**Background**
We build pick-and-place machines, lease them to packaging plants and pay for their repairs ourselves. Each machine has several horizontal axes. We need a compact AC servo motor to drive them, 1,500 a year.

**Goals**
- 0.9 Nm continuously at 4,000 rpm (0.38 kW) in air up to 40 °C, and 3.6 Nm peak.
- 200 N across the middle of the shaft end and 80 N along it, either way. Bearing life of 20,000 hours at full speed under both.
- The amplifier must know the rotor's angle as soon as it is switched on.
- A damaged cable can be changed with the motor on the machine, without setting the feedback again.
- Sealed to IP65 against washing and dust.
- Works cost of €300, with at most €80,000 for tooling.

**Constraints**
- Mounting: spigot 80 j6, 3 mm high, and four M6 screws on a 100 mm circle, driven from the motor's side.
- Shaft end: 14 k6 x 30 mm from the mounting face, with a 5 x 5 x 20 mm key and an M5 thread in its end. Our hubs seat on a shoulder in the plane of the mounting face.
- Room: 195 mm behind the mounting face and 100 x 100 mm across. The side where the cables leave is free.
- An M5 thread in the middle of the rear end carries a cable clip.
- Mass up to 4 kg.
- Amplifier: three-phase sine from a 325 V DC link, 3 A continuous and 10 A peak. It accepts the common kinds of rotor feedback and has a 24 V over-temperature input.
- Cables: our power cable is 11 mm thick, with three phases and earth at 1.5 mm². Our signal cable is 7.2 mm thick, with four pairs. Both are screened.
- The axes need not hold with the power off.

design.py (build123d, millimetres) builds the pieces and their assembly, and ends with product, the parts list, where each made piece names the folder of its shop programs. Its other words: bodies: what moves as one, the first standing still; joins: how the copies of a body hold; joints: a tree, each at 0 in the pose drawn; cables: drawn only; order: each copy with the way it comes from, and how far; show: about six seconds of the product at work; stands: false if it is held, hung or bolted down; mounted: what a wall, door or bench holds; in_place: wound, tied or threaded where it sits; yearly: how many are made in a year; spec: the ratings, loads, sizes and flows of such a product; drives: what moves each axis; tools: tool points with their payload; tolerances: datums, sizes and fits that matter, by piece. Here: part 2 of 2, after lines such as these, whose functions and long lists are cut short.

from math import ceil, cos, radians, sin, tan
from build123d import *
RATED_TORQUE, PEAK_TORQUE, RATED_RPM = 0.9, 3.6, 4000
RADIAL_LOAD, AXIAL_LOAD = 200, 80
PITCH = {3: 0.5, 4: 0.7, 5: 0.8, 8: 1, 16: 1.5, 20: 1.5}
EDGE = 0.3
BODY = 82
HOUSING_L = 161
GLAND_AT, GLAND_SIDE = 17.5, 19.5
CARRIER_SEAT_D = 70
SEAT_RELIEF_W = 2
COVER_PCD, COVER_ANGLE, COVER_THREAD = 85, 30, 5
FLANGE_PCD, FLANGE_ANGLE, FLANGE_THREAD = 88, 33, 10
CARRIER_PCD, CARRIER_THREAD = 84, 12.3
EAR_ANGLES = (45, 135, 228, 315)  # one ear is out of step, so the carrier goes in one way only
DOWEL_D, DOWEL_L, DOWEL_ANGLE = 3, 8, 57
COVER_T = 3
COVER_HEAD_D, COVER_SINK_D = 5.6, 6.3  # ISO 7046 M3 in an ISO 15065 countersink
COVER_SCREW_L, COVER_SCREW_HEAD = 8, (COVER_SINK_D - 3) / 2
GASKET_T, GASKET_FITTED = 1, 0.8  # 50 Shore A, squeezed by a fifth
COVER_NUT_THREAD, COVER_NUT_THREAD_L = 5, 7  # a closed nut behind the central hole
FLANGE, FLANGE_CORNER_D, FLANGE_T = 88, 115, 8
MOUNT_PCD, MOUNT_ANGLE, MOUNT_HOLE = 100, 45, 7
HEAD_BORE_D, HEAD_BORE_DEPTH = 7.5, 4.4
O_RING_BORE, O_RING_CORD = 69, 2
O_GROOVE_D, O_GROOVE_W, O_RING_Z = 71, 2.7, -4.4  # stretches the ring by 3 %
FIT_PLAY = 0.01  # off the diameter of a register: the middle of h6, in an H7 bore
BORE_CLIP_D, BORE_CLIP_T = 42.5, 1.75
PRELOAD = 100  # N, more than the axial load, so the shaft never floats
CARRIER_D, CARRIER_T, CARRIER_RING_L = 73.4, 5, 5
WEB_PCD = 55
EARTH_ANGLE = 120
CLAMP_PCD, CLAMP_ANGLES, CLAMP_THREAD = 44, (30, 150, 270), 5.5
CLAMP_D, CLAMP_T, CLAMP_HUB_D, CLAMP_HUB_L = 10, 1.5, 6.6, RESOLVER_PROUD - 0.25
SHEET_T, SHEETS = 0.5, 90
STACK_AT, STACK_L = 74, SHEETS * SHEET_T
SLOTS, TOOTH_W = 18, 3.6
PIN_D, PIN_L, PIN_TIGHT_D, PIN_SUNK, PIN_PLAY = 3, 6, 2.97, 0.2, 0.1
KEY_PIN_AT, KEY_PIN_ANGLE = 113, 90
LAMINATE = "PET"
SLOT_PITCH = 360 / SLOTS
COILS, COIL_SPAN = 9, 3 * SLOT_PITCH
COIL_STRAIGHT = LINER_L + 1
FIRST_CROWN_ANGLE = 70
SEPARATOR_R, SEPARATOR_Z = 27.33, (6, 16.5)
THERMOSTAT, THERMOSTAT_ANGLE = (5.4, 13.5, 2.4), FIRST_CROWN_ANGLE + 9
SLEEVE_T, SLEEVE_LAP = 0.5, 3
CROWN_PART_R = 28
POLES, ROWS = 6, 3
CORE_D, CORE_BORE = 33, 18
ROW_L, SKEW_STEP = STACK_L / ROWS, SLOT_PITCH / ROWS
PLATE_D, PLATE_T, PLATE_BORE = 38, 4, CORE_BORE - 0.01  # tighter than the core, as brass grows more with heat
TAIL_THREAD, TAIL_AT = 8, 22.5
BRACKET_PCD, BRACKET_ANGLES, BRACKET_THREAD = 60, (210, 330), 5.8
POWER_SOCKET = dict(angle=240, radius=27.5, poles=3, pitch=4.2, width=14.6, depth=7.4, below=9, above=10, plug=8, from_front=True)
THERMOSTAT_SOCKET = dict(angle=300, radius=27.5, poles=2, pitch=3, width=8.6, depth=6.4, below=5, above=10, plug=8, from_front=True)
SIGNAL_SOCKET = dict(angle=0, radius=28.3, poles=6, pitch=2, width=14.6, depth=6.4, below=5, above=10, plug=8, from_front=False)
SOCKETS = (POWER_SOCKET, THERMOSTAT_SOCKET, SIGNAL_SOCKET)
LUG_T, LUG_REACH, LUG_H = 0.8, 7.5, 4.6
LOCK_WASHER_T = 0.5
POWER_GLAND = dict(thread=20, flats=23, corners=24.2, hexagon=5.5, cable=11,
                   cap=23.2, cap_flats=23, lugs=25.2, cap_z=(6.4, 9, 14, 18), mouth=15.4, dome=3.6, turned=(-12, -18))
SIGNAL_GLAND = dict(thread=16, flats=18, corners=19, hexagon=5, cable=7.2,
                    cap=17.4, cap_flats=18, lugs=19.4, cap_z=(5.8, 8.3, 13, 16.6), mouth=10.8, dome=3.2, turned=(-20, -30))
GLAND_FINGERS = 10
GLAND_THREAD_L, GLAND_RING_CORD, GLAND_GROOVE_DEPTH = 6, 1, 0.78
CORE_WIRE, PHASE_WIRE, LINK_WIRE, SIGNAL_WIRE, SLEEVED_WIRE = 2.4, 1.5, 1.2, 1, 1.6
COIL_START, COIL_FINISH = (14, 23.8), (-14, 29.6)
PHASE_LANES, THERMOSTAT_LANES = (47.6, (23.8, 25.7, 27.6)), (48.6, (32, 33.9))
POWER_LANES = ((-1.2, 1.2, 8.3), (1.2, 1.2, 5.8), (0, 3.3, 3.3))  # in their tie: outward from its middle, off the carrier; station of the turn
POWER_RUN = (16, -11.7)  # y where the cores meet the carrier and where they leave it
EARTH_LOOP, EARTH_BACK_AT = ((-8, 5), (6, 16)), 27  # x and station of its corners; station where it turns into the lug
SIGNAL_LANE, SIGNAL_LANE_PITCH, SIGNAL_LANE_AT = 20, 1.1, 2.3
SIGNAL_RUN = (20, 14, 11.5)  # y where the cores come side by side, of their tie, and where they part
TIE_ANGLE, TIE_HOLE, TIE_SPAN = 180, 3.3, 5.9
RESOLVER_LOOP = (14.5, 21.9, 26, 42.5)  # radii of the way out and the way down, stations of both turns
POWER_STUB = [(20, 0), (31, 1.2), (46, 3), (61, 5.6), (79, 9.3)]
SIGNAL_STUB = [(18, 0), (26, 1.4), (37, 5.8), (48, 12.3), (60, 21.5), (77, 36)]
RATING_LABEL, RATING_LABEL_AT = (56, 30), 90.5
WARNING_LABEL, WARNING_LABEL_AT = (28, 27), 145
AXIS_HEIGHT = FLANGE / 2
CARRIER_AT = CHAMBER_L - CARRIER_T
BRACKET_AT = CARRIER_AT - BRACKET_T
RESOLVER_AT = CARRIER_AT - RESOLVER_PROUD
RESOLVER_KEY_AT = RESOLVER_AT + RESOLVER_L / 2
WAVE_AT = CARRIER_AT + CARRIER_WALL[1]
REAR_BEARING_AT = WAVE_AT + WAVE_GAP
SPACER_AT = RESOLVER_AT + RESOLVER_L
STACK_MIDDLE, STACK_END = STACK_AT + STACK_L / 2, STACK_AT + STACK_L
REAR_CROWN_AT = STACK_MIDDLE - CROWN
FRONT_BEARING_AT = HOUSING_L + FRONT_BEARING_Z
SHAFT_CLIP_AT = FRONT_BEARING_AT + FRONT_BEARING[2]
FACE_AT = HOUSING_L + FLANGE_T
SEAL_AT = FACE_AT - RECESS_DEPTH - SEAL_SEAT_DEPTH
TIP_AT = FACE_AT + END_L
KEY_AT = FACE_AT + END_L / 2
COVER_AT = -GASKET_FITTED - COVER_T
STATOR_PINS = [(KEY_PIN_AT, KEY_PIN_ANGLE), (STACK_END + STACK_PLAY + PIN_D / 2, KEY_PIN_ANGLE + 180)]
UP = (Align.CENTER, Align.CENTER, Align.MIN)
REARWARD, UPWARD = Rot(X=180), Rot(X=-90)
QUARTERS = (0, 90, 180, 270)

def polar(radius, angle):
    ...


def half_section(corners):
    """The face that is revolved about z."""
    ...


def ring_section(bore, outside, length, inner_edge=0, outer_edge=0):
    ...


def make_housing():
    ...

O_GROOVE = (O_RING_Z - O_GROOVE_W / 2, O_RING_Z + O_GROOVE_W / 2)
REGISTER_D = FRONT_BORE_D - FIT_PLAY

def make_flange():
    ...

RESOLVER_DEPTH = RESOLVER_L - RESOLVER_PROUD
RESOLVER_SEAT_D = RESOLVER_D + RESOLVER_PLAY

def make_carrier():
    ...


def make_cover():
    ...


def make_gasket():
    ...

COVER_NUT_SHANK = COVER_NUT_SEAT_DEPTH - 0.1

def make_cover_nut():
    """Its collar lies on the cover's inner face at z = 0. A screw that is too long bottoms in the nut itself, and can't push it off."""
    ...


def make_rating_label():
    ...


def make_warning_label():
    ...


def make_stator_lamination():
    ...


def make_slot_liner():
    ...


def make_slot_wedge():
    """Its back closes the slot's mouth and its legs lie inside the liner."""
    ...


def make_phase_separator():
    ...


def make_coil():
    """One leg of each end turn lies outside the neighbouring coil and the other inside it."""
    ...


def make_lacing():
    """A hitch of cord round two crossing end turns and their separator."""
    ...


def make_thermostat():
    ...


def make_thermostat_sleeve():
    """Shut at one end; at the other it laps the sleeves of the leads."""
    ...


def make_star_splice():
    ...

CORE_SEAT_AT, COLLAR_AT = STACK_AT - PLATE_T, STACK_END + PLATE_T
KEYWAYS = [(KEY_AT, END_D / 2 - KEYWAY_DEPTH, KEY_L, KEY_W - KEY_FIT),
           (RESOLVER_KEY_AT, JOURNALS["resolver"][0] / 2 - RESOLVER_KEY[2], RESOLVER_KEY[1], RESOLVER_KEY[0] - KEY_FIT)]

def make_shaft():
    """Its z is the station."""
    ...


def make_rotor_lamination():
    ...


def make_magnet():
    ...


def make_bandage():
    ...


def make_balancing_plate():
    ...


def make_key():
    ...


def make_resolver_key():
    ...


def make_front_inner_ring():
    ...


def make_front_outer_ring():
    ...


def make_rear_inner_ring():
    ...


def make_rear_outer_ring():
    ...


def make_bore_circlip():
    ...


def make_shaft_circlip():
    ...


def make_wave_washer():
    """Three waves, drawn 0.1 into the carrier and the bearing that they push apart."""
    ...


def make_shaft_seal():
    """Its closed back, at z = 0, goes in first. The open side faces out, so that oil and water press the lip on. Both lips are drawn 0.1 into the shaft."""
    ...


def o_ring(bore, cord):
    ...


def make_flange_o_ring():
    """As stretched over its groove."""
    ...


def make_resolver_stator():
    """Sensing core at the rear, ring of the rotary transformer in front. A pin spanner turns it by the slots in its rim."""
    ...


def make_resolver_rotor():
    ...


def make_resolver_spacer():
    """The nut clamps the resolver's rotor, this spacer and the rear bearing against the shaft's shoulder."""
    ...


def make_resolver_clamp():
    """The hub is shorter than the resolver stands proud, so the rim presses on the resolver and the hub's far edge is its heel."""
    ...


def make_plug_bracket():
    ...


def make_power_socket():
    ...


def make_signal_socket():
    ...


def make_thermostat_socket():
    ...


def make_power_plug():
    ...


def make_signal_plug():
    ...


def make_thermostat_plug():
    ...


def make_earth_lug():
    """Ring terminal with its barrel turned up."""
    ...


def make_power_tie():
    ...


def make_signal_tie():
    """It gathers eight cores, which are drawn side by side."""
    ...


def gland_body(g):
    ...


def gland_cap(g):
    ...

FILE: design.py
def gland_insert(g):
    """The cap's cone squeezes it onto the cable."""
    top = g["cap_z"][3]
    with BuildPart() as insert:
        revolve(half_section([
            (g["cable"], 4), (g["mouth"] + 0.8, 4), (g["mouth"] + 0.8, top - 1.5), (g["mouth"], top - 1),
            (g["mouth"] - 0.6, top - 0.3), (g["cable"], top - 0.3)]), axis=Axis.Z)
        # Gaps between the clamping fingers round its rim
        with Locations((0, 0, top - 1)):
            with PolarLocations(g["mouth"] / 2, GLAND_FINGERS):
                Box(2.2, 0.6, 1, align=UP, mode=Mode.SUBTRACT)
    return insert.part


def screen_contact(g):
    """A sprung cone that bears on the cable's braid."""
    outside = g["mouth"] + 0.8
    with BuildPart() as contact:
        revolve(half_section([
            (outside, 1), (outside, 4), (outside - 0.8, 4), (g["cable"], 1.8), (g["cable"], 1.4),
            (outside - 0.8, 3.4), (outside - 0.8, 1)]), axis=Axis.Z)
    return contact.part


def make_power_gland_body():
    return gland_body(POWER_GLAND)


def make_power_gland_cap():
    return gland_cap(POWER_GLAND)


def make_power_gland_insert():
    return gland_insert(POWER_GLAND)


def make_power_screen_contact():
    return screen_contact(POWER_GLAND)


def make_power_gland_o_ring():
    return o_ring(POWER_GLAND["thread"] - 0.5, GLAND_RING_CORD)


def make_signal_gland_body():
    return gland_body(SIGNAL_GLAND)


def make_signal_gland_cap():
    return gland_cap(SIGNAL_GLAND)


def make_signal_gland_insert():
    return gland_insert(SIGNAL_GLAND)


def make_signal_screen_contact():
    return screen_contact(SIGNAL_GLAND)


def make_signal_gland_o_ring():
    return o_ring(SIGNAL_GLAND["thread"] - 0.5, GLAND_RING_CORD)


# ---------------------------------------------------------------- fasteners

def cap_screw(size, length):
    """ISO 4762."""
    head = 1.5 * size + 1
    with BuildPart() as screw:
        revolve(half_section([(0, -length), (size, -length, 0.12 * size), (size, 0), (head, 0), (head, size, 0.1 * size), (0, size)]), axis=Axis.Z)
        with BuildSketch(Plane.XY.offset(size)):
            RegularPolygon((size - 1) / 2, 6, major_radius=False)
        extrude(amount=-0.55 * size, mode=Mode.SUBTRACT)
    return screw.part


def cross_outline(plane, top, width, depth):
    with BuildSketch(plane) as outline:
        Polygon((-width / 2, top), (-0.4, top - depth), (0.4, top - depth), (width / 2, top), align=None)
    return outline.sketch


def pan_screw(length):
    """ISO 7045 M3."""
    with BuildPart() as screw:
        revolve(half_section([(0, -length), (3, -length, 0.36), (3, 0), (5.6, 0), (5.6, 1.1), (4.8, 1.9), (3.2, 2.4), (0, 2.4)]), axis=Axis.Z)
        for plane in (Plane.XZ, Plane.YZ):
            extrude(cross_outline(plane, 2.4, 3, 1.5), amount=0.35, both=True, mode=Mode.SUBTRACT)
    return screw.part


def make_flange_screw():
    return cap_screw(4, 12)


def make_carrier_screw():
    return cap_screw(5, 16)


def make_earth_screw():
    return cap_screw(4, 6)


def make_clamp_screw():
    return pan_screw(8)


def make_bracket_screw():
    return pan_screw(6)


def make_cover_screw():
    """ISO 7046 M3."""
    with BuildPart() as screw:
        revolve(half_section([
            (0, -COVER_SCREW_L), (3, -COVER_SCREW_L, 0.36), (3, -COVER_SCREW_HEAD),
            (COVER_HEAD_D, (COVER_HEAD_D - COVER_SINK_D) / 2), (COVER_HEAD_D, 0), (0, 0)]), axis=Axis.Z)
        for plane in (Plane.XZ, Plane.YZ):
            extrude(cross_outline(plane, 0, 3.2, 1.8), amount=0.35, both=True, mode=Mode.SUBTRACT)
    return screw.part


def make_lock_washer():
    with BuildPart() as washer:
        revolve(ring_section(4.3, 9, LOCK_WASHER_T), axis=Axis.Z)
    return washer.part


def make_resolver_nut():
    """ISO 10511: the nylon insert keeps it tight while the motor reverses."""
    flats, corners, hexagon, height = 13, 15.1, 6.8, 9.2
    with BuildPart() as nut:
        with BuildSketch():
            RegularPolygon(flats / 2, 6, major_radius=False)
        extrude(amount=height)
        revolve(half_section([
            (TAIL_THREAD, 0), (flats, 0), (corners, 0.8), (corners, hexagon - 0.8), (flats, hexagon), (flats - 0.8, hexagon),
            (flats - 2.6, height), (TAIL_THREAD, height)]), axis=Axis.Z, mode=Mode.INTERSECT)
    return nut.part


def dowel(d, length):
    """ISO 2338."""
    with BuildPart() as pin:
        Cylinder(d / 2, length, align=UP)
        chamfer(pin.edges().filter_by(GeomType.CIRCLE), EDGE)
    return pin.part


def make_dowel():
    return dowel(DOWEL_D, DOWEL_L)


def make_stator_pin():
    return dowel(PIN_D, PIN_L)


# ---------------------------------------------------------------- places

MOTOR = Plane((0, 0, AXIS_HEIGHT), x_dir=(0, 1, 0), z_dir=(1, 0, 0))


def station(at, angle=0, radius=0):
    """At a station, turned about the shaft and moved out from it."""
    return MOTOR.location * Pos(Z=at) * Rot(Z=angle) * Pos(X=radius)


def upright(x, y, at):
    """With its z up and its y toward the rear."""
    return MOTOR.location * Pos(x, y, at) * UPWARD


def on_bracket(s):
    """With its z toward the rear and its latch toward the shaft."""
    return station(BRACKET_AT, s["angle"] + 90) * REARWARD * Pos(Y=s["radius"]) * Rot(Z=180)


def point(x, y, at):
    return [round(at, 2), round(x, 2), round(AXIS_HEIGHT + y, 2)]


def way(x, y, along):
    return [round(along, 3), round(x, 3), round(y, 3)]


def skew(row):
    return (row - (ROWS - 1) / 2) * SKEW_STEP


SLOT_ANGLES = [FIRST_CROWN_ANGLE - COIL_SPAN / 2 + k * SLOT_PITCH for k in range(SLOTS)]
CROWN_ANGLES = [FIRST_CROWN_ANGLE - k * 360 / COILS for k in range(COILS)]
MAGNET_PLACES = [(row, skew(row) + pole * 360 / POLES) for row in range(ROWS) for pole in range(POLES)]
SPLICE_ANGLE = CROWN_ANGLES[-1] + 4
CROSSINGS = [station(STACK_MIDDLE, angle - SLOT_PITCH) * end * Pos(Z=COIL_STRAIGHT / 2) for end in (Location(), REARWARD) for angle in CROWN_ANGLES]


# ---------------------------------------------------------------- leads

TO_TOP = (0, 1, 0)
SHEATH_END = BODY / 2 - GLAND_THREAD_L - 0.5
COIL_END_AT = REAR_CROWN_AT + 1
PHASE_COLOURS = ["#1c1c1c", "#6b4226", "#8a8a8a"]
SIGNAL_COLOURS = ["#f0f0f0", "#6b4226", "#2e8b3d", "#e0c020", "#8a8a8a", "#e08aa8", "#2a56b8", "#c0281e"]


def lead(d, colour, *stops):
    """Each stop is a place (x, y, station), with the way that the lead runs there if that matters."""
    return {"d": d, "finish": f"{colour} plastic",
            "through": [["frame", point(*place), *(way(*w) for w in ways)] for place, *ways in stops]}


def laid(d, colour, *corners):
    """A lead from corner to corner, which takes each in the widest bend that there is room for."""
    places = [Vector(corner) for corner in corners]
    runs = [b - a for a, b in zip(places, places[1:])]
    ways = [run.normalized() for run in runs]
    bends = [0, *(tan(radians(a.get_angle(b)) / 2) for a, b in zip(ways, ways[1:])), 0]
    radii = [run.length / (a + b) for run, a, b in zip(runs, bends, bends[1:])]
    stops = [(places[0], ways[0])]
    for k in range(1, len(runs)):
        radius, before, after = min(radii[k - 1], radii[k]), ways[k - 1], ways[k]
        inward = (after - before).normalized() if after != before else Vector()
        middle = places[k] + inward * radius * ((1 + bends[k] ** 2) ** 0.5 - 1)
        stops += [(places[k] - before * radius * bends[k], before), (middle, (before + after).normalized()), (places[k] + after * radius * bends[k], after)]
    stops.append((places[-1], ways[-1]))
    apart = [stop for stop, last in zip(stops[1:-1], stops) if min((stop[0] - last[0]).length, (stop[0] - places[-1]).length) > 0.5]
    return lead(d, colour, *[stops[0], *apart, stops[-1]])


def lane(radius, at, first, last):
    """Corners round the shaft from one angle to another."""
    steps = ceil(abs(last - first) / 20)
    return [(*polar(radius, first + (last - first) * k / steps), at) for k in range(steps + 1)]


def pole(s, k):
    """Where a pole of a socket lies, counted round the shaft."""
    (x, y), (dx, dy) = polar(s["radius"], s["angle"]), polar((k - (s["poles"] - 1) / 2) * s["pitch"], s["angle"] + 90)
    return x + dx, y + dy


def into_socket(s, k, at):
    return (*pole(s, k), at), (*pole(s, k), BRACKET_AT + s["below"])


def into_plug(s, k, at):
    return (*pole(s, k), at), (*pole(s, k), BRACKET_AT - s["above"] - s["plug"])


def sheath(gland, x, stub, colour):
    outside = [((x, BODY / 2 + height, GLAND_AT + lean),) for height, lean in stub[1:]]
    return lead(gland["cable"], colour, ((x, SHEATH_END, GLAND_AT), TO_TOP), ((x, BODY / 2 + stub[0][0] - 2, GLAND_AT), TO_TOP), *outside)


def out_of_sheath(x, at, drop):
    return (x, SHEATH_END, GLAND_AT + at), (x, SHEATH_END - drop, GLAND_AT + at)


def phase_core(k):
    """It runs forward to the tie on the carrier, and from there back to its plug."""
    (outward, off, at), (dx, d_at) = POWER_LANES[k], polar(2.2, (45, 135, 225)[k])
    (x, y), low = polar(WEB_PCD / 2 + outward, TIE_ANGLE), CARRIER_AT - off
    meets, leaves = POWER_RUN[0] - off, POWER_RUN[1] + off
    return laid(CORE_WIRE, PHASE_COLOURS[2 - k], *out_of_sheath(dx - GLAND_SIDE, d_at, 7),
                (x, meets, low), (x, y, low), (x, leaves, low), (x, leaves, at), *into_plug(POWER_SOCKET, k, at))


def earth_core():
    """It has more slack than the phases, so it parts last, but too little to reach the resolver's nut."""
    (x, y), (dx, d_at) = polar(WEB_PCD / 2, EARTH_ANGLE), polar(2.2, 315)
    return laid(CORE_WIRE, "#9fc22e", *out_of_sheath(dx - GLAND_SIDE, d_at, 9), *[(far, y, at) for far, at in EARTH_LOOP],
                (x + LUG_REACH, y, EARTH_BACK_AT), (x + LUG_REACH, y, CARRIER_AT - LUG_H))


def signal_core(k):
    """Past their tie, the first two go on to the thermostat's plug; the others turn into the resolver's."""
    x, at = SIGNAL_LANE + k * SIGNAL_LANE_PITCH, SIGNAL_LANE_AT
    start = [*out_of_sheath(GLAND_SIDE + 0.7 * (k - 3.5), 0.9 * (-1) ** k, 6), *[(x, y, at) for y in SIGNAL_RUN[:2]]]
    end = [(x, -8, at), *into_plug(THERMOSTAT_SOCKET, k, at)] if k < 2 else [(x, SIGNAL_RUN[2], at), *into_plug(SIGNAL_SOCKET, k - 2, at)]
    return laid(SIGNAL_WIRE, SIGNAL_COLOURS[k - 2], *start, *end)


def phase_lead(k):
    angle, (at, radii) = CROWN_ANGLES[k] + COIL_START[0], PHASE_LANES
    return laid(PHASE_WIRE, PHASE_COLOURS[k], (*polar(COIL_START[1], angle), COIL_END_AT), (*polar(COIL_START[1], angle), at),
                *lane(radii[k], at, angle + 20, POWER_SOCKET["angle"] - 22 - 6 * k), *into_socket(POWER_SOCKET, 2 - k, at))


def coil_link(k, to_angle, to_radius, to_at):
    """From the finish of coil k, in a sleeve over crowns and lacing."""
    angle, radius = CROWN_ANGLES[k] + COIL_FINISH[0], COIL_FINISH[1]
    span = (angle - to_angle + 180) % 360 - 180
    shares = (5 / span, 0.3, 0.5, 0.7, 1 - 5 / span) if span > 20 else (0.4,)
    over = [(*polar(radius + (to_radius - radius) * f, angle - span * f), REAR_CROWN_AT - 1.2) for f in shares]
    return laid(LINK_WIRE, "#d9c79a", (*polar(radius, angle), COIL_END_AT), *over, (*polar(to_radius, to_angle), to_at))


def thermostat_lead(k):
    (at, radii), height = THERMOSTAT_LANES, REAR_CROWN_AT - SLEEVE_T - THERMOSTAT[2] / 2
    outward, onward = Vector(polar(CROWN_PART_R + 0.9 * (2 * k - 1), THERMOSTAT_ANGLE)), Vector(polar(1, THERMOSTAT_ANGLE - 90))
    start = [outward + onward * (THERMOSTAT[1] / 2 + run) + Vector(0, 0, height) for run in (0, SLEEVE_LAP + 1)]
    return laid(SLEEVED_WIRE, SIGNAL_COLOURS[6 + k], *start, *lane(radii[k], at, THERMOSTAT_ANGLE - 36, THERMOSTAT_SOCKET["angle"] - 334 - 10 * k),
                *into_socket(THERMOSTAT_SOCKET, 1 - k, at))


def resolver_lead(k):
    (out, down, first, second), y = RESOLVER_LOOP, pole(SIGNAL_SOCKET, k)[1]
    return laid(SIGNAL_WIRE, SIGNAL_COLOURS[k], (out, y, RESOLVER_AT), (out, y, first), (down, y, first), (down, y, second), *into_socket(SIGNAL_SOCKET, k, second))


CABLES = [
    sheath(POWER_GLAND, -GLAND_SIDE, POWER_STUB, "#9cc9b8"),
    *[phase_core(k) for k in range(3)],
    earth_core(),
    sheath(SIGNAL_GLAND, GLAND_SIDE, SIGNAL_STUB, "#7fa9c9"),
    *[signal_core(k) for k in range(8)],
    *[phase_lead(k) for k in range(3)],
    *[coil_link(k, CROWN_ANGLES[k + 3] + COIL_START[0], COIL_START[1], COIL_END_AT) for k in range(6)],
    *[coil_link(k, SPLICE_ANGLE + side * 9, CROWN_PART_R + shift, REAR_CROWN_AT - LINK_WIRE) for k, side, shift in ((6, 1, -0.7), (7, 1, 0.7), (8, -1, 0.7))],
    *[thermostat_lead(k) for k in range(2)],
    *[resolver_lead(k) for k in range(6)],
]

if __name__ == "__main__":
    stator_lamination, rotor_lamination, magnet = make_stator_lamination(), make_rotor_lamination(), make_magnet()
    slot_liner, slot_wedge, coil, lacing = make_slot_liner(), make_slot_wedge(), make_coil(), make_lacing()
    balancing_plate, resolver_clamp = make_balancing_plate(), make_resolver_clamp()
    phase_separator, stator_pin = make_phase_separator(), make_stator_pin()
    flange_screw, carrier_screw, cover_screw = make_flange_screw(), make_carrier_screw(), make_cover_screw()
    clamp_screw, bracket_screw = make_clamp_screw(), make_bracket_screw()
    power_gland, signal_gland = upright(-GLAND_SIDE, BODY / 2, GLAND_AT), upright(GLAND_SIDE, BODY / 2, GLAND_AT)
    power_socket, thermostat_socket, signal_socket = map(on_bracket, SOCKETS)
    thermostat = station(REAR_CROWN_AT, THERMOSTAT_ANGLE, CROWN_PART_R) * REARWARD
    earth = station(CARRIER_AT, EARTH_ANGLE, WEB_PCD / 2) * Rot(Z=-EARTH_ANGLE) * REARWARD
    gland_ring = Pos(Z=GLAND_GROOVE_DEPTH / 2)

    assembly = Compound(children=[
        station(0) * make_housing(),  # Housing-1
        station(HOUSING_L) * make_flange(),  # Flange-1
        station(CARRIER_AT) * make_carrier(),  # Carrier-1
        station(COVER_AT) * make_cover(),  # Cover-1
        station(-(GASKET_T + GASKET_FITTED) / 2) * make_gasket(),  # Gasket-1
        station(COVER_AT + COVER_T) * make_cover_nut(),  # Cover nut-1
        Pos(RATING_LABEL_AT, 0, AXIS_HEIGHT + BODY / 2) * make_rating_label(),  # Rating label-1
        Pos(WARNING_LABEL_AT, -BODY / 2, AXIS_HEIGHT) * Rot(X=90) * make_warning_label(),  # Warning label-1
        *[station(STACK_AT + k * SHEET_T, KEY_PIN_ANGLE - SLOT_PITCH / 2) * stator_lamination for k in range(SHEETS)],  # Stator lamination
        *[station(STACK_MIDDLE, angle) * slot_liner for angle in SLOT_ANGLES],  # Slot liner
        *[station(STACK_MIDDLE, angle) * slot_wedge for angle in SLOT_ANGLES],  # Slot wedge
        *[station(STACK_MIDDLE, angle) * coil for angle in CROWN_ANGLES],  # Coil
        *[crossing * Pos(SEPARATOR_R, 0, sum(SEPARATOR_Z) / 2) * Rot(Y=90) * phase_separator for crossing in CROSSINGS],  # Phase separator
        *[crossing * lacing for crossing in CROSSINGS],  # Lacing
        thermostat * Pos(Z=SLEEVE_T) * make_thermostat(),  # Thermostat-1
        thermostat * make_thermostat_sleeve(),  # Thermostat sleeve-1
        *[station(at, angle, BODY / 2 - PIN_SUNK - PIN_L) * Rot(Y=90) * stator_pin for at, angle in STATOR_PINS],  # Stator pin
        station(REAR_CROWN_AT, SPLICE_ANGLE, CROWN_PART_R) * REARWARD * make_star_splice(),  # Star splice-1
        station(0) * make_shaft(),  # Shaft-1
        *[station(STACK_AT + k * SHEET_T, skew(k * ROWS // SHEETS)) * rotor_lamination for k in range(SHEETS)],  # Rotor lamination
        *[station(STACK_AT + (row + 0.5) * ROW_L, angle) * magnet for row, angle in MAGNET_PLACES],  # Magnet
        station(STACK_AT) * make_bandage(),  # Bandage-1
        *[station(at) * balancing_plate for at in (STACK_END, CORE_SEAT_AT)],  # Balancing plate
        Pos(KEY_AT, 0, AXIS_HEIGHT + KEYWAYS[0][1]) * make_key(),  # Key-1
        Pos(RESOLVER_KEY_AT, 0, AXIS_HEIGHT + KEYWAYS[1][1]) * make_resolver_key(),  # Resolver key-1
        station(FRONT_BEARING_AT) * make_front_inner_ring(),  # Front inner ring-1
        station(FRONT_BEARING_AT) * make_front_outer_ring(),  # Front outer ring-1
        station(REAR_BEARING_AT) * make_rear_inner_ring(),  # Rear inner ring-1
        station(REAR_BEARING_AT) * make_rear_outer_ring(),  # Rear outer ring-1
        station(FRONT_BEARING_AT - BORE_CLIP_T, 90) * make_bore_circlip(),  # Bore circlip-1
        station(SHAFT_CLIP_AT, 90) * make_shaft_circlip(),  # Shaft circlip-1
        station(WAVE_AT) * make_wave_washer(),  # Wave washer-1
        station(SEAL_AT) * make_shaft_seal(),  # Shaft seal-1
        station(HOUSING_L + O_RING_Z) * make_flange_o_ring(),  # Flange O-ring-1
        station(RESOLVER_AT) * make_resolver_stator(),  # Resolver stator-1
        station(RESOLVER_AT) * make_resolver_rotor(),  # Resolver rotor-1
        station(SPACER_AT) * make_resolver_spacer(),  # Resolver spacer-1
        station(RESOLVER_AT) * REARWARD * make_resolver_nut(),  # Resolver nut-1
        *[station(RESOLVER_AT, angle, CLAMP_PCD / 2) * resolver_clamp for angle in CLAMP_ANGLES],  # Resolver clamp
        *[station(RESOLVER_AT - CLAMP_T, angle, CLAMP_PCD / 2) * REARWARD * clamp_screw for angle in CLAMP_ANGLES],  # Clamp screw
        station(BRACKET_AT) * make_plug_bracket(),  # Plug bracket-1
        *[station(BRACKET_AT, angle, BRACKET_PCD / 2) * REARWARD * bracket_screw for angle in BRACKET_ANGLES],  # Bracket screw
        power_socket * make_power_socket(),  # Power socket-1
        power_socket * Pos(Z=POWER_SOCKET["above"]) * make_power_plug(),  # Power plug-1
        thermostat_socket * make_thermostat_socket(),  # Thermostat socket-1
        thermostat_socket * Pos(Z=THERMOSTAT_SOCKET["above"]) * make_thermostat_plug(),  # Thermostat plug-1
        signal_socket * make_signal_socket(),  # Signal socket-1
        signal_socket * Pos(Z=SIGNAL_SOCKET["above"]) * make_signal_plug(),  # Signal plug-1
        earth * make_earth_lug(),  # Earth lug-1
        earth * Pos(Z=LUG_T) * make_lock_washer(),  # Lock washer-1
        earth * Pos(Z=LUG_T + LOCK_WASHER_T) * make_earth_screw(),  # Earth screw-1
        station(CARRIER_AT + CARRIER_T, TIE_ANGLE, WEB_PCD / 2) * REARWARD * make_power_tie(),  # Power tie-1
        station(SIGNAL_LANE_AT - SIGNAL_LANE_PITCH / 2) * Pos(SIGNAL_LANE + 3.5 * SIGNAL_LANE_PITCH, SIGNAL_RUN[1]) * make_signal_tie(),  # Signal tie-1
        power_gland * Rot(Z=POWER_GLAND["turned"][0]) * make_power_gland_body(),  # Power gland body-1
        power_gland * Rot(Z=POWER_GLAND["turned"][1]) * make_power_gland_cap(),  # Power gland cap-1
        power_gland * make_power_gland_insert(),  # Power gland insert-1
        power_gland * make_power_screen_contact(),  # Power screen contact-1
        power_gland * gland_ring * make_power_gland_o_ring(),  # Power gland O-ring-1
        signal_gland * Rot(Z=SIGNAL_GLAND["turned"][0]) * make_signal_gland_body(),  # Signal gland body-1
        signal_gland * Rot(Z=SIGNAL_GLAND["turned"][1]) * make_signal_gland_cap(),  # Signal gland cap-1
        signal_gland * make_signal_gland_insert(),  # Signal gland insert-1
        signal_gland * make_signal_screen_contact(),  # Signal screen contact-1
        signal_gland * gland_ring * make_signal_gland_o_ring(),  # Signal gland O-ring-1
        *[station(FACE_AT - HEAD_BORE_DEPTH, FLANGE_ANGLE + turn, FLANGE_PCD / 2) * flange_screw for turn in QUARTERS],  # Flange screw
        *[station(CARRIER_AT, angle, CARRIER_PCD / 2) * REARWARD * carrier_screw for angle in EAR_ANGLES],  # Carrier screw
        *[station(COVER_AT, COVER_ANGLE + turn, COVER_PCD / 2) * REARWARD * cover_screw for turn in QUARTERS],  # Cover screw
        station(HOUSING_L - DOWEL_L / 2, DOWEL_ANGLE, FLANGE_PCD / 2) * make_dowel(),  # Dowel-1
    ])


def copies(name, count):
    return [f"{name}-{k + 1}" for k in range(count)]


def put(names, coming_from, travel):
    return {"put": [names] if isinstance(names, str) else names, "from": list(coming_from), "travel": travel}


def made(folder, material, finish, **more):
    return {"folder": folder, "material": material, "finish": finish, **more}


def bought(name, material, finish, **more):
    return {"bought": name, "material": material, "finish": finish, **more}


def thread(male, d, pitch, z0, z1):
    return {"male": male, "d": d, "pitch": pitch, "from": [0, 0, z0], "to": [0, 0, z1]}


def gland_pieces(use, g, insert_colour):
    name = f"EMC cable gland M{g['thread']}x1.5, IP68"
    return {
        f"{use} gland body": bought(name, "brass", NICKEL, threads=[thread(True, g["thread"], PITCH[g["thread"]], 0, -GLAND_THREAD_L)]),
        f"{use} gland cap": bought(name, "brass", NICKEL),
        f"{use} gland insert": bought(name, "rubber NBR", insert_colour),
        f"{use} screen contact": bought(name, "phosphor bronze", "bronze"),
        f"{use} gland O-ring": bought(name, "rubber NBR", "black rubber")}


def gland_copies(use):
    return [f"{use} {part}-1" for part in ("gland body", "gland cap", "gland insert", "screen contact", "gland O-ring")]


PAINT, NICKEL = "#4e4f52 paint", "nickel"
FRONT, REAR, TOP = (1, 0, 0), (-1, 0, 0), (0, 0, 1)
STATOR_SHEETS, ROTOR_SHEETS = copies("Stator lamination", SHEETS), copies("Rotor lamination", SHEETS)
MAGNETS, COIL_COPIES = copies("Magnet", POLES * ROWS), copies("Coil", COILS)
LINERS, WEDGES, LACINGS = copies("Slot liner", SLOTS), copies("Slot wedge", SLOTS), copies("Lacing", 2 * COILS)
SEPARATORS = copies("Phase separator", 2 * COILS)
MIDDLE_SHEET = STATOR_SHEETS[SHEETS // 2]
ROW_MIDDLES = ROTOR_SHEETS[(SHEETS // ROWS - 1) // 2::SHEETS // ROWS]
RESOLVER = "frameless brushless resolver, size 15, 2 poles, 7 V 10 kHz, with keyway and spanner slots"
FRONT_BEARING_NAME = "deep-groove ball bearing 6203-2RS C3, 17x40x12, greased for life to 150 C"

TIE_NAME = "cable tie 2.5x100, polyamide 66, heat-stabilised to 125 C"
REAR_BEARING_NAME = "deep-groove ball bearing 6001-2RS C3, 12x28x8, greased for life to 150 C"

product = {
    "name": "AC servo motor, 0.9 Nm at 4000 rpm",
    "yearly": 1500,
    "pieces": {
        # Seats, spigot, threads, countersinks and sealing faces are masked from the paint, so flange and cover are earthed by their screws
        "Housing": made("housing", "aluminium 6063-T6", PAINT, inside="aluminium"),
        "Flange": made("flange", "aluminium A356", PAINT),
        "Carrier": made("carrier", "aluminium A356", "aluminium"),
        "Cover": made("cover", "aluminium 5052-H32", PAINT),
        "Gasket": made("gasket", "rubber NBR", "black rubber"),
        "Rating label": made("rating_label", "PET", "#e9e9ee plastic"),
        "Warning label": made("warning_label", "PET", "white plastic"),
        "Stator lamination": made("stator_lamination", "electrical steel M400-50A", "steel"),
        "Slot liner": made("slot_liner", LAMINATE, "#efe6c8 plastic"),
        "Slot wedge": made("slot_wedge", LAMINATE, "#efe6c8 plastic"),
        "Phase separator": made("phase_separator", LAMINATE, "#efe6c8 plastic"),
        "Shaft": made("shaft", "steel C45", "steel"),
        "Rotor lamination": made("rotor_lamination", "electrical steel M400-50A", "steel"),
        "Balancing plate": made("balancing_plate", "brass C360", "brass"),
        "Resolver spacer": made("resolver_spacer", "brass C360", "brass"),
        "Resolver clamp": made("resolver_clamp", "free-cutting steel 11SMnPb30", "zinc steel"),
        "Plug bracket": made("plug_bracket", "steel DC01", "zinc steel"),
        "Coil": bought("enamelled copper winding wire 0.63 mm, grade 2, 54 turns", "copper", "copper", grams=31),
        "Lacing": bought("polyester lacing cord 0.7 mm", "twine", "#d9c79a plastic", grams=0.03),
        "Bandage": bought("resin-impregnated glass banding tape 0.25 mm", "glass fibre", "#c9c58a plastic", grams=2.6),
        "Magnet": bought("NdFeB arc magnet N38SH, radial grain, nickel-plated, supplied unmagnetised", "NdFeB", NICKEL, grams=4.4),
        "Thermostat": bought("winding thermostat 145 C, normally closed, reinforced insulation 4 kV, sleeved leads, case 13.5x5.4x2.4", "PET", "white plastic", grams=1),
        "Thermostat sleeve": bought("silicone-coated glass sleeve, class H, 4 kV, 0.5 wall, one end shut", "glass fibre", "#d9b96a plastic", grams=0.3),
        "Star splice": bought("sleeved crimp splice", "copper", "black plastic", grams=0.6),
        "Cover nut": bought("blind self-clinching nut M5, closed end", "stainless steel 304", "blackened steel",
                            threads=[thread(False, COVER_NUT_THREAD, PITCH[COVER_NUT_THREAD], -COVER_NUT_SHANK, COVER_NUT_THREAD_L - COVER_NUT_SHANK)]),
        "Key": bought("parallel key DIN 6885 A 5x5x20", "steel C45", "steel"),
        "Resolver key": bought("parallel key DIN 6885 A 2x2x8", "steel C45", "steel"),
        # Balls and seals are drawn with the outer ring
        "Front inner ring": bought(FRONT_BEARING_NAME, "bearing steel 100Cr6", "steel", grams=19),
        "Front outer ring": bought(FRONT_BEARING_NAME, "bearing steel 100Cr6", "steel", grams=46),
        "Rear inner ring": bought(REAR_BEARING_NAME, "bearing steel 100Cr6", "steel", grams=6),
        "Rear outer ring": bought(REAR_BEARING_NAME, "bearing steel 100Cr6", "steel", grams=16),
        "Bore circlip": bought("circlip DIN 472 40x1.75", "spring steel", "blackened steel", flexible=True),
        "Shaft circlip": bought("circlip DIN 471 17x1", "spring steel", "blackened steel", flexible=True),
        "Wave washer": bought(f"wave spring washer for a 28 mm bearing, 3 mm free, {PRELOAD} N at 2 mm", "spring steel", "blackened steel", flexible=True),
        "Shaft seal": bought("radial shaft seal 17x30x5, form AS, stainless spring, greased between its lips", "rubber FKM", "#5a3a2c rubber", grams=5),
        "Flange O-ring": {"bought": f"ORING {O_RING_BORE}x{O_RING_CORD}", "material": "rubber NBR"},
        "Resolver stator": bought(RESOLVER, "steel", "#59614a paint", grams=72),
        "Resolver rotor": bought(RESOLVER, "steel", "#59614a paint", grams=23),
        "Resolver nut": {"bought": "ISO10511 M8x1"},
        "Power socket": bought("keyed panel socket, 3 poles, 4.2 pitch, 600 V 9 A", "PA6 V0", "white plastic", grams=3),
        "Power plug": bought("keyed latching plug, 3 poles, 4.2 pitch, 600 V 9 A", "PA6 V0", "white plastic", grams=3),
        "Thermostat socket": bought("keyed panel socket, 2 poles, 3.0 pitch", "PA6 V0", "black plastic", grams=1),
        "Thermostat plug": bought("keyed latching plug, 2 poles, 3.0 pitch", "PA6 V0", "black plastic", grams=1),
        "Signal socket": bought("keyed panel socket, 6 poles, 2.0 pitch", "PA6", "black plastic", grams=1.5),
        "Signal plug": bought("keyed latching plug, 6 poles, 2.0 pitch", "PA6", "black plastic", grams=1.5),
        "Power tie": bought(TIE_NAME, "PA6", "black plastic", grams=0.2),
        "Signal tie": bought(TIE_NAME, "PA6", "black plastic", grams=0.2),
        "Earth lug": bought("tinned ring terminal M4, 1.5 mm2, angled", "copper", "zinc steel"),
        "Lock washer": {"bought": "DIN137 M4"},
        "Earth screw": {"bought": "ISO4762 M4x6"},
        # All screws below go in with medium-strength locking compound, which is no piece and no join here
        "Flange screw": {"bought": "ISO4762 M4x12"},
        "Carrier screw": {"bought": "ISO4762 M5x16"},
        "Clamp screw": {"bought": "ISO7045 M3x8"},
        "Bracket screw": {"bought": "ISO7045 M3x6"},
        "Cover screw": bought("countersunk cross-recess screw ISO 7046 M3x8", "steel", "blackened steel",
                              threads=[thread(True, 3, PITCH[3], -COVER_SCREW_HEAD, -COVER_SCREW_L)]),
        "Dowel": {"bought": "ISO2338 3x8"},
        "Stator pin": {"bought": "ISO2338 3x6"},
        **gland_pieces("Power", POWER_GLAND, "#b8404a rubber"),
        **gland_pieces("Signal", SIGNAL_GLAND, "black rubber"),
    },
    "bodies": {
        "frame": ["Housing-1"],
        "rotor": ["Shaft-1", *ROTOR_SHEETS, *MAGNETS, "Bandage-1", *copies("Balancing plate", 2), "Key-1", "Resolver key-1",
                  "Front inner ring-1", "Rear inner ring-1", "Shaft circlip-1", "Resolver spacer-1", "Resolver rotor-1", "Resolver nut-1"],
    },
    "joins": [
        # Bonding varnish joins the sheets
        *[[a, b, "glue"] for stack in (STATOR_SHEETS, ROTOR_SHEETS) for a, b in zip(stack, stack[1:])],
        # The housing is shrunk over the stack at 150 C
        *[[sheet, "Housing-1", "press"] for sheet in STATOR_SHEETS[int(SEAT_RELIEF_W / SHEET_T):]],
        # Both pins and the cover's nut go in with sealant
        *[[pin, "Housing-1", "press"] for pin in copies("Stator pin", 2)], ["Cover nut-1", "Cover-1", "press"],
        *[[liner, MIDDLE_SHEET, "glue"] for liner in LINERS],
        *[[coil, film[(leg - 2 * k) % SLOTS], "glue"] for k, coil in enumerate(COIL_COPIES) for leg in (0, 3) for film in (LINERS, WEDGES)],
        *[[cord, COIL_COPIES[k % COILS], "tie"] for k, cord in enumerate(LACINGS)],
        *[[separator, COIL_COPIES[k % COILS], "glue"] for k, separator in enumerate(SEPARATORS)],
        ["Thermostat-1", "Thermostat sleeve-1", "glue"], ["Thermostat sleeve-1", COIL_COPIES[0], "glue"], ["Star splice-1", COIL_COPIES[-1], "glue"],
        # Core and inner rings are pressed on warm, at 150 C at most; the plates are shrunk on at 200 C
        *[[part, "Shaft-1", "press"] for part in [*ROTOR_SHEETS, *copies("Balancing plate", 2), "Key-1", "Resolver key-1", "Front inner ring-1", "Rear inner ring-1"]],
        *[[magnet, ROW_MIDDLES[row], "glue"] for magnet, (row, _) in zip(MAGNETS, MAGNET_PLACES)],
        *[["Bandage-1", magnet, "glue"] for magnet in MAGNETS],
        # Retaining compound for 180 C keeps the fixed bearing from creeping in the warm flange; shoulder and circlip locate it
        ["Front outer ring-1", "Flange-1", "glue"],
        *[[part, "Flange-1", "press"] for part in ("Shaft seal-1", "Dowel-1")],
        ["Bore circlip-1", "Flange-1", "snap"], ["Shaft circlip-1", "Shaft-1", "snap"],
        *[[f"{use} socket-1", mate, "snap"] for use in ("Power", "Thermostat", "Signal") for mate in ("Plug bracket-1", f"{use} plug-1")],
        ["Power tie-1", "Carrier-1", "tie"],
        ["Rating label-1", "Housing-1", "glue"], ["Warning label-1", "Housing-1", "glue"],
    ],
    "joints": [{"name": "shaft", "type": "hinge", "on": "frame", "moves": "rotor", "at": [STACK_MIDDLE, 0, AXIS_HEIGHT], "axis": list(FRONT)}],
    "drives": [{"joint": "shaft", "by": [MIDDLE_SHEET, "Magnet-7"], "rated": RATED_TORQUE, "peak": PEAK_TORQUE, "speed": RATED_RPM * 6, "brake": False}],
    "tools": [{"on": "Shaft-1", "at": [KEY_AT, 0, AXIS_HEIGHT], "payload_kg": RADIAL_LOAD / 10}],
    # Supply and signals all come from the servo amplifier in its cabinet, which also holds the fuses, the current limit and the stop circuit.
    #   Phases U, V, W: 325 V link, 1.9 A rated, 7.3 A peak; green cable 4 x 1.5 mm2, power plug, three coils in series each, star splice
    #   Earth: green cable, ring lug under its own screw on the bare carrier
    #   Resolver: 7 V 10 kHz 50 mA out, sine and cosine back; blue cable 4 x 2 x 0.25 mm2, signal plug pins 1 to 6
    #   Thermostat: 24 V 10 mA input of the amplifier; blue cable, a plug of its own; case and sleeves are two rated layers between it and the winding
    #   Both screens end in their glands
    "cables": CABLES,
    "order": [
        put("Housing-1", TOP, 100),
        put("Stator pin-1", TOP, 15),
        {"group": "stator", "steps": [
            *[put(sheet, FRONT, 10) for sheet in STATOR_SHEETS],
            put(LINERS, FRONT, 60),
            # Each coil is wound on a former; one stroke of the inserter draws it in through the slot mouths and pushes its wedges in behind it
            put(WEDGES, FRONT, 60),
            *[{"put": [coil], "in_place": "wound"} for coil in COIL_COPIES],
            put(SEPARATORS[:COILS], FRONT, 15),
            put(SEPARATORS[COILS:], REAR, 15),
            {"group": "thermostat", "steps": [put("Thermostat sleeve-1", REAR, 10), put("Thermostat-1", way(*polar(1, THERMOSTAT_ANGLE - 90), 0), 20)]},
            put("@thermostat", REAR, 10),
            put("Star splice-1", REAR, 10),
            {"put": LACINGS, "in_place": "tied"}]},
        put("@stator", FRONT, 115),
        put("Stator pin-2", (0, 0, -1), 15),
        # The stator comes with its two sockets crimped on, and they hang 20 out of the housing. They snap into the bracket there;
        # as the carrier goes in, their leads lay themselves round its boss, which keeps them off the rotor
        {"group": "carrier", "steps": [
            put("Carrier-1", REAR, 10),
            # The tie stays open until the power cores are plugged in
            {"put": ["Power tie-1"], "in_place": "threaded"},
            put("Plug bracket-1", REAR, 10),
            put(copies("Bracket screw", 2), REAR, 15),
            put(["Power socket-1", "Thermostat socket-1"], FRONT, 45)]},
        put("@carrier", REAR, 75),
        put(copies("Carrier screw", 4), REAR, 60),
        put("Wave washer-1", FRONT, 115),
        {"group": "front end", "steps": [
            {"group": "rotor", "steps": [
                put("Shaft-1", REAR, 10),
                put("Balancing plate-1", REAR, 105),
                {"group": "core", "steps": [put(sheet, REAR, 10) for sheet in reversed(ROTOR_SHEETS)]},
                # A jig holds the core by its ribs, with a rib of the middle row in line with the keyways
                put("@core", REAR, 100),
                put("Balancing plate-2", REAR, 55),
                *[put(magnet, way(*polar(1, angle), 0), 15) for magnet, (_, angle) in zip(MAGNETS, MAGNET_PLACES)],
                {"put": ["Bandage-1"], "in_place": "wound"},
                # The banded rotor is balanced, then magnetised in a six-pole fixture that is keyed to the shaft:
                # north faces out at 0, 120 and 240 degrees, south between
                put(["Rear inner ring-1", "Rear outer ring-1"], REAR, 45),
                put("Resolver key-1", TOP, 10)]},
            put("@rotor", REAR, 10),
            {"group": "flange", "steps": [
                put("Flange-1", FRONT, 10),
                put(["Front inner ring-1", "Front outer ring-1"], REAR, 25),
                put("Bore circlip-1", REAR, 15),
                put("Dowel-1", REAR, 25),
                put("Flange O-ring-1", REAR, 25)]},
            put("@flange", FRONT, 65),
            put("Shaft circlip-1", FRONT, 45),
            put("Shaft seal-1", FRONT, 45)]},
        put("@front end", FRONT, 145),
        put(copies("Flange screw", 4), FRONT, 55),
        put("Key-1", TOP, 15),
        put("Resolver spacer-1", REAR, 60),
        # The key sets the resolver's rotor to the poles; the shaft is held by its output key while the nut is tightened
        put(["Resolver stator-1", "Resolver rotor-1"], REAR, 55),
        put("Resolver nut-1", REAR, 40),
        put(copies("Resolver clamp", 3), REAR, 40),
        # These screws are tightened once the plugs are in and the resolver's stator has been turned to zero
        put(copies("Clamp screw", 3), REAR, 45),
        put("Signal socket-1", REAR, 45),
        # Contacts and lug are crimped on beforehand and pass the glands; the cores reach out of the chamber, where they click into their plugs.
        # A gland's cap is tightened once its cable is in
        put(gland_copies("Power"), TOP, 15),
        put(gland_copies("Signal"), TOP, 15),
        put("Earth lug-1", REAR, 40),
        {"group": "earth screw", "steps": [put("Earth screw-1", REAR, 10), put("Lock washer-1", FRONT, 12)]},
        put("@earth screw", REAR, 45),
        put(["Power plug-1", "Thermostat plug-1", "Signal plug-1"], REAR, 40),
        {"put": ["Signal tie-1"], "in_place": "tied"},
        put("Gasket-1", REAR, 15),
        {"group": "cover", "steps": [put("Cover-1", REAR, 10), put("Cover nut-1", FRONT, 15)]},
        put("@cover", REAR, 15),
        put(copies("Cover screw", 4), REAR, 15),
        put("Rating label-1", TOP, 30),
        put("Warning label-1", (0, -1, 0), 15),
    ],
    "show": [{"move": {"shaft": 90}, "seconds": 0.8}, {"move": {"shaft": -90}, "seconds": 1},
             {"move": {"shaft": 1440}, "seconds": 3, "steady": True}, {"move": {"shaft": 1080}, "seconds": 1.2}],
    # The registers centre the rotor in the stator and in the resolver; the bores of core and plates keep their grip on the shaft
    "tolerances": {
        "Flange": {"features": [{"at": [REGISTER_D / 2, 0, z], "size": "js6"} for z in (O_GROOVE[0] - 1, O_GROOVE[1] + 1)]},
        "Carrier": {"features": [{"at": [(CARRIER_SEAT_D - FIT_PLAY) / 2, 0, CARRIER_T + CARRIER_RING_L / 2], "size": "js6"},
                                 {"at": [RESOLVER_SEAT_D / 2, 0, RESOLVER_DEPTH / 2], "size": "H7", "position": 0.05}]},
        "Balancing plate": {"features": [{"at": [PLATE_BORE / 2, 0, PLATE_T / 2], "size": "H7"}]},
        "Rotor lamination": {"features": [{"at": [CORE_BORE / 2, 0, SHEET_T / 2], "size": "H7"}]},
    },
    "stands": False,
    "mounted": ["Flange-1"],
    "spec": {
        "grams": 3400,
        "size": [TIP_AT - COVER_AT, FLANGE, None],
        "mates": [["Flange-1", f"PCD {MOUNT_PCD}"], ["Shaft-1", "M5"]],
        "volts": 230, "watts": 380, "ip": 65,
        "loads": [{"joint": "shaft", "newton_metres": PEAK_TORQUE},
                  {"on": "Shaft-1", "newtons": RADIAL_LOAD, "way": [0, 0, -1], "at": [KEY_AT, 0, AXIS_HEIGHT]},
                  {"on": "Shaft-1", "newtons": AXIAL_LOAD, "way": list(REAR), "at": [TIP_AT, 0, AXIS_HEIGHT]}],
    },
}
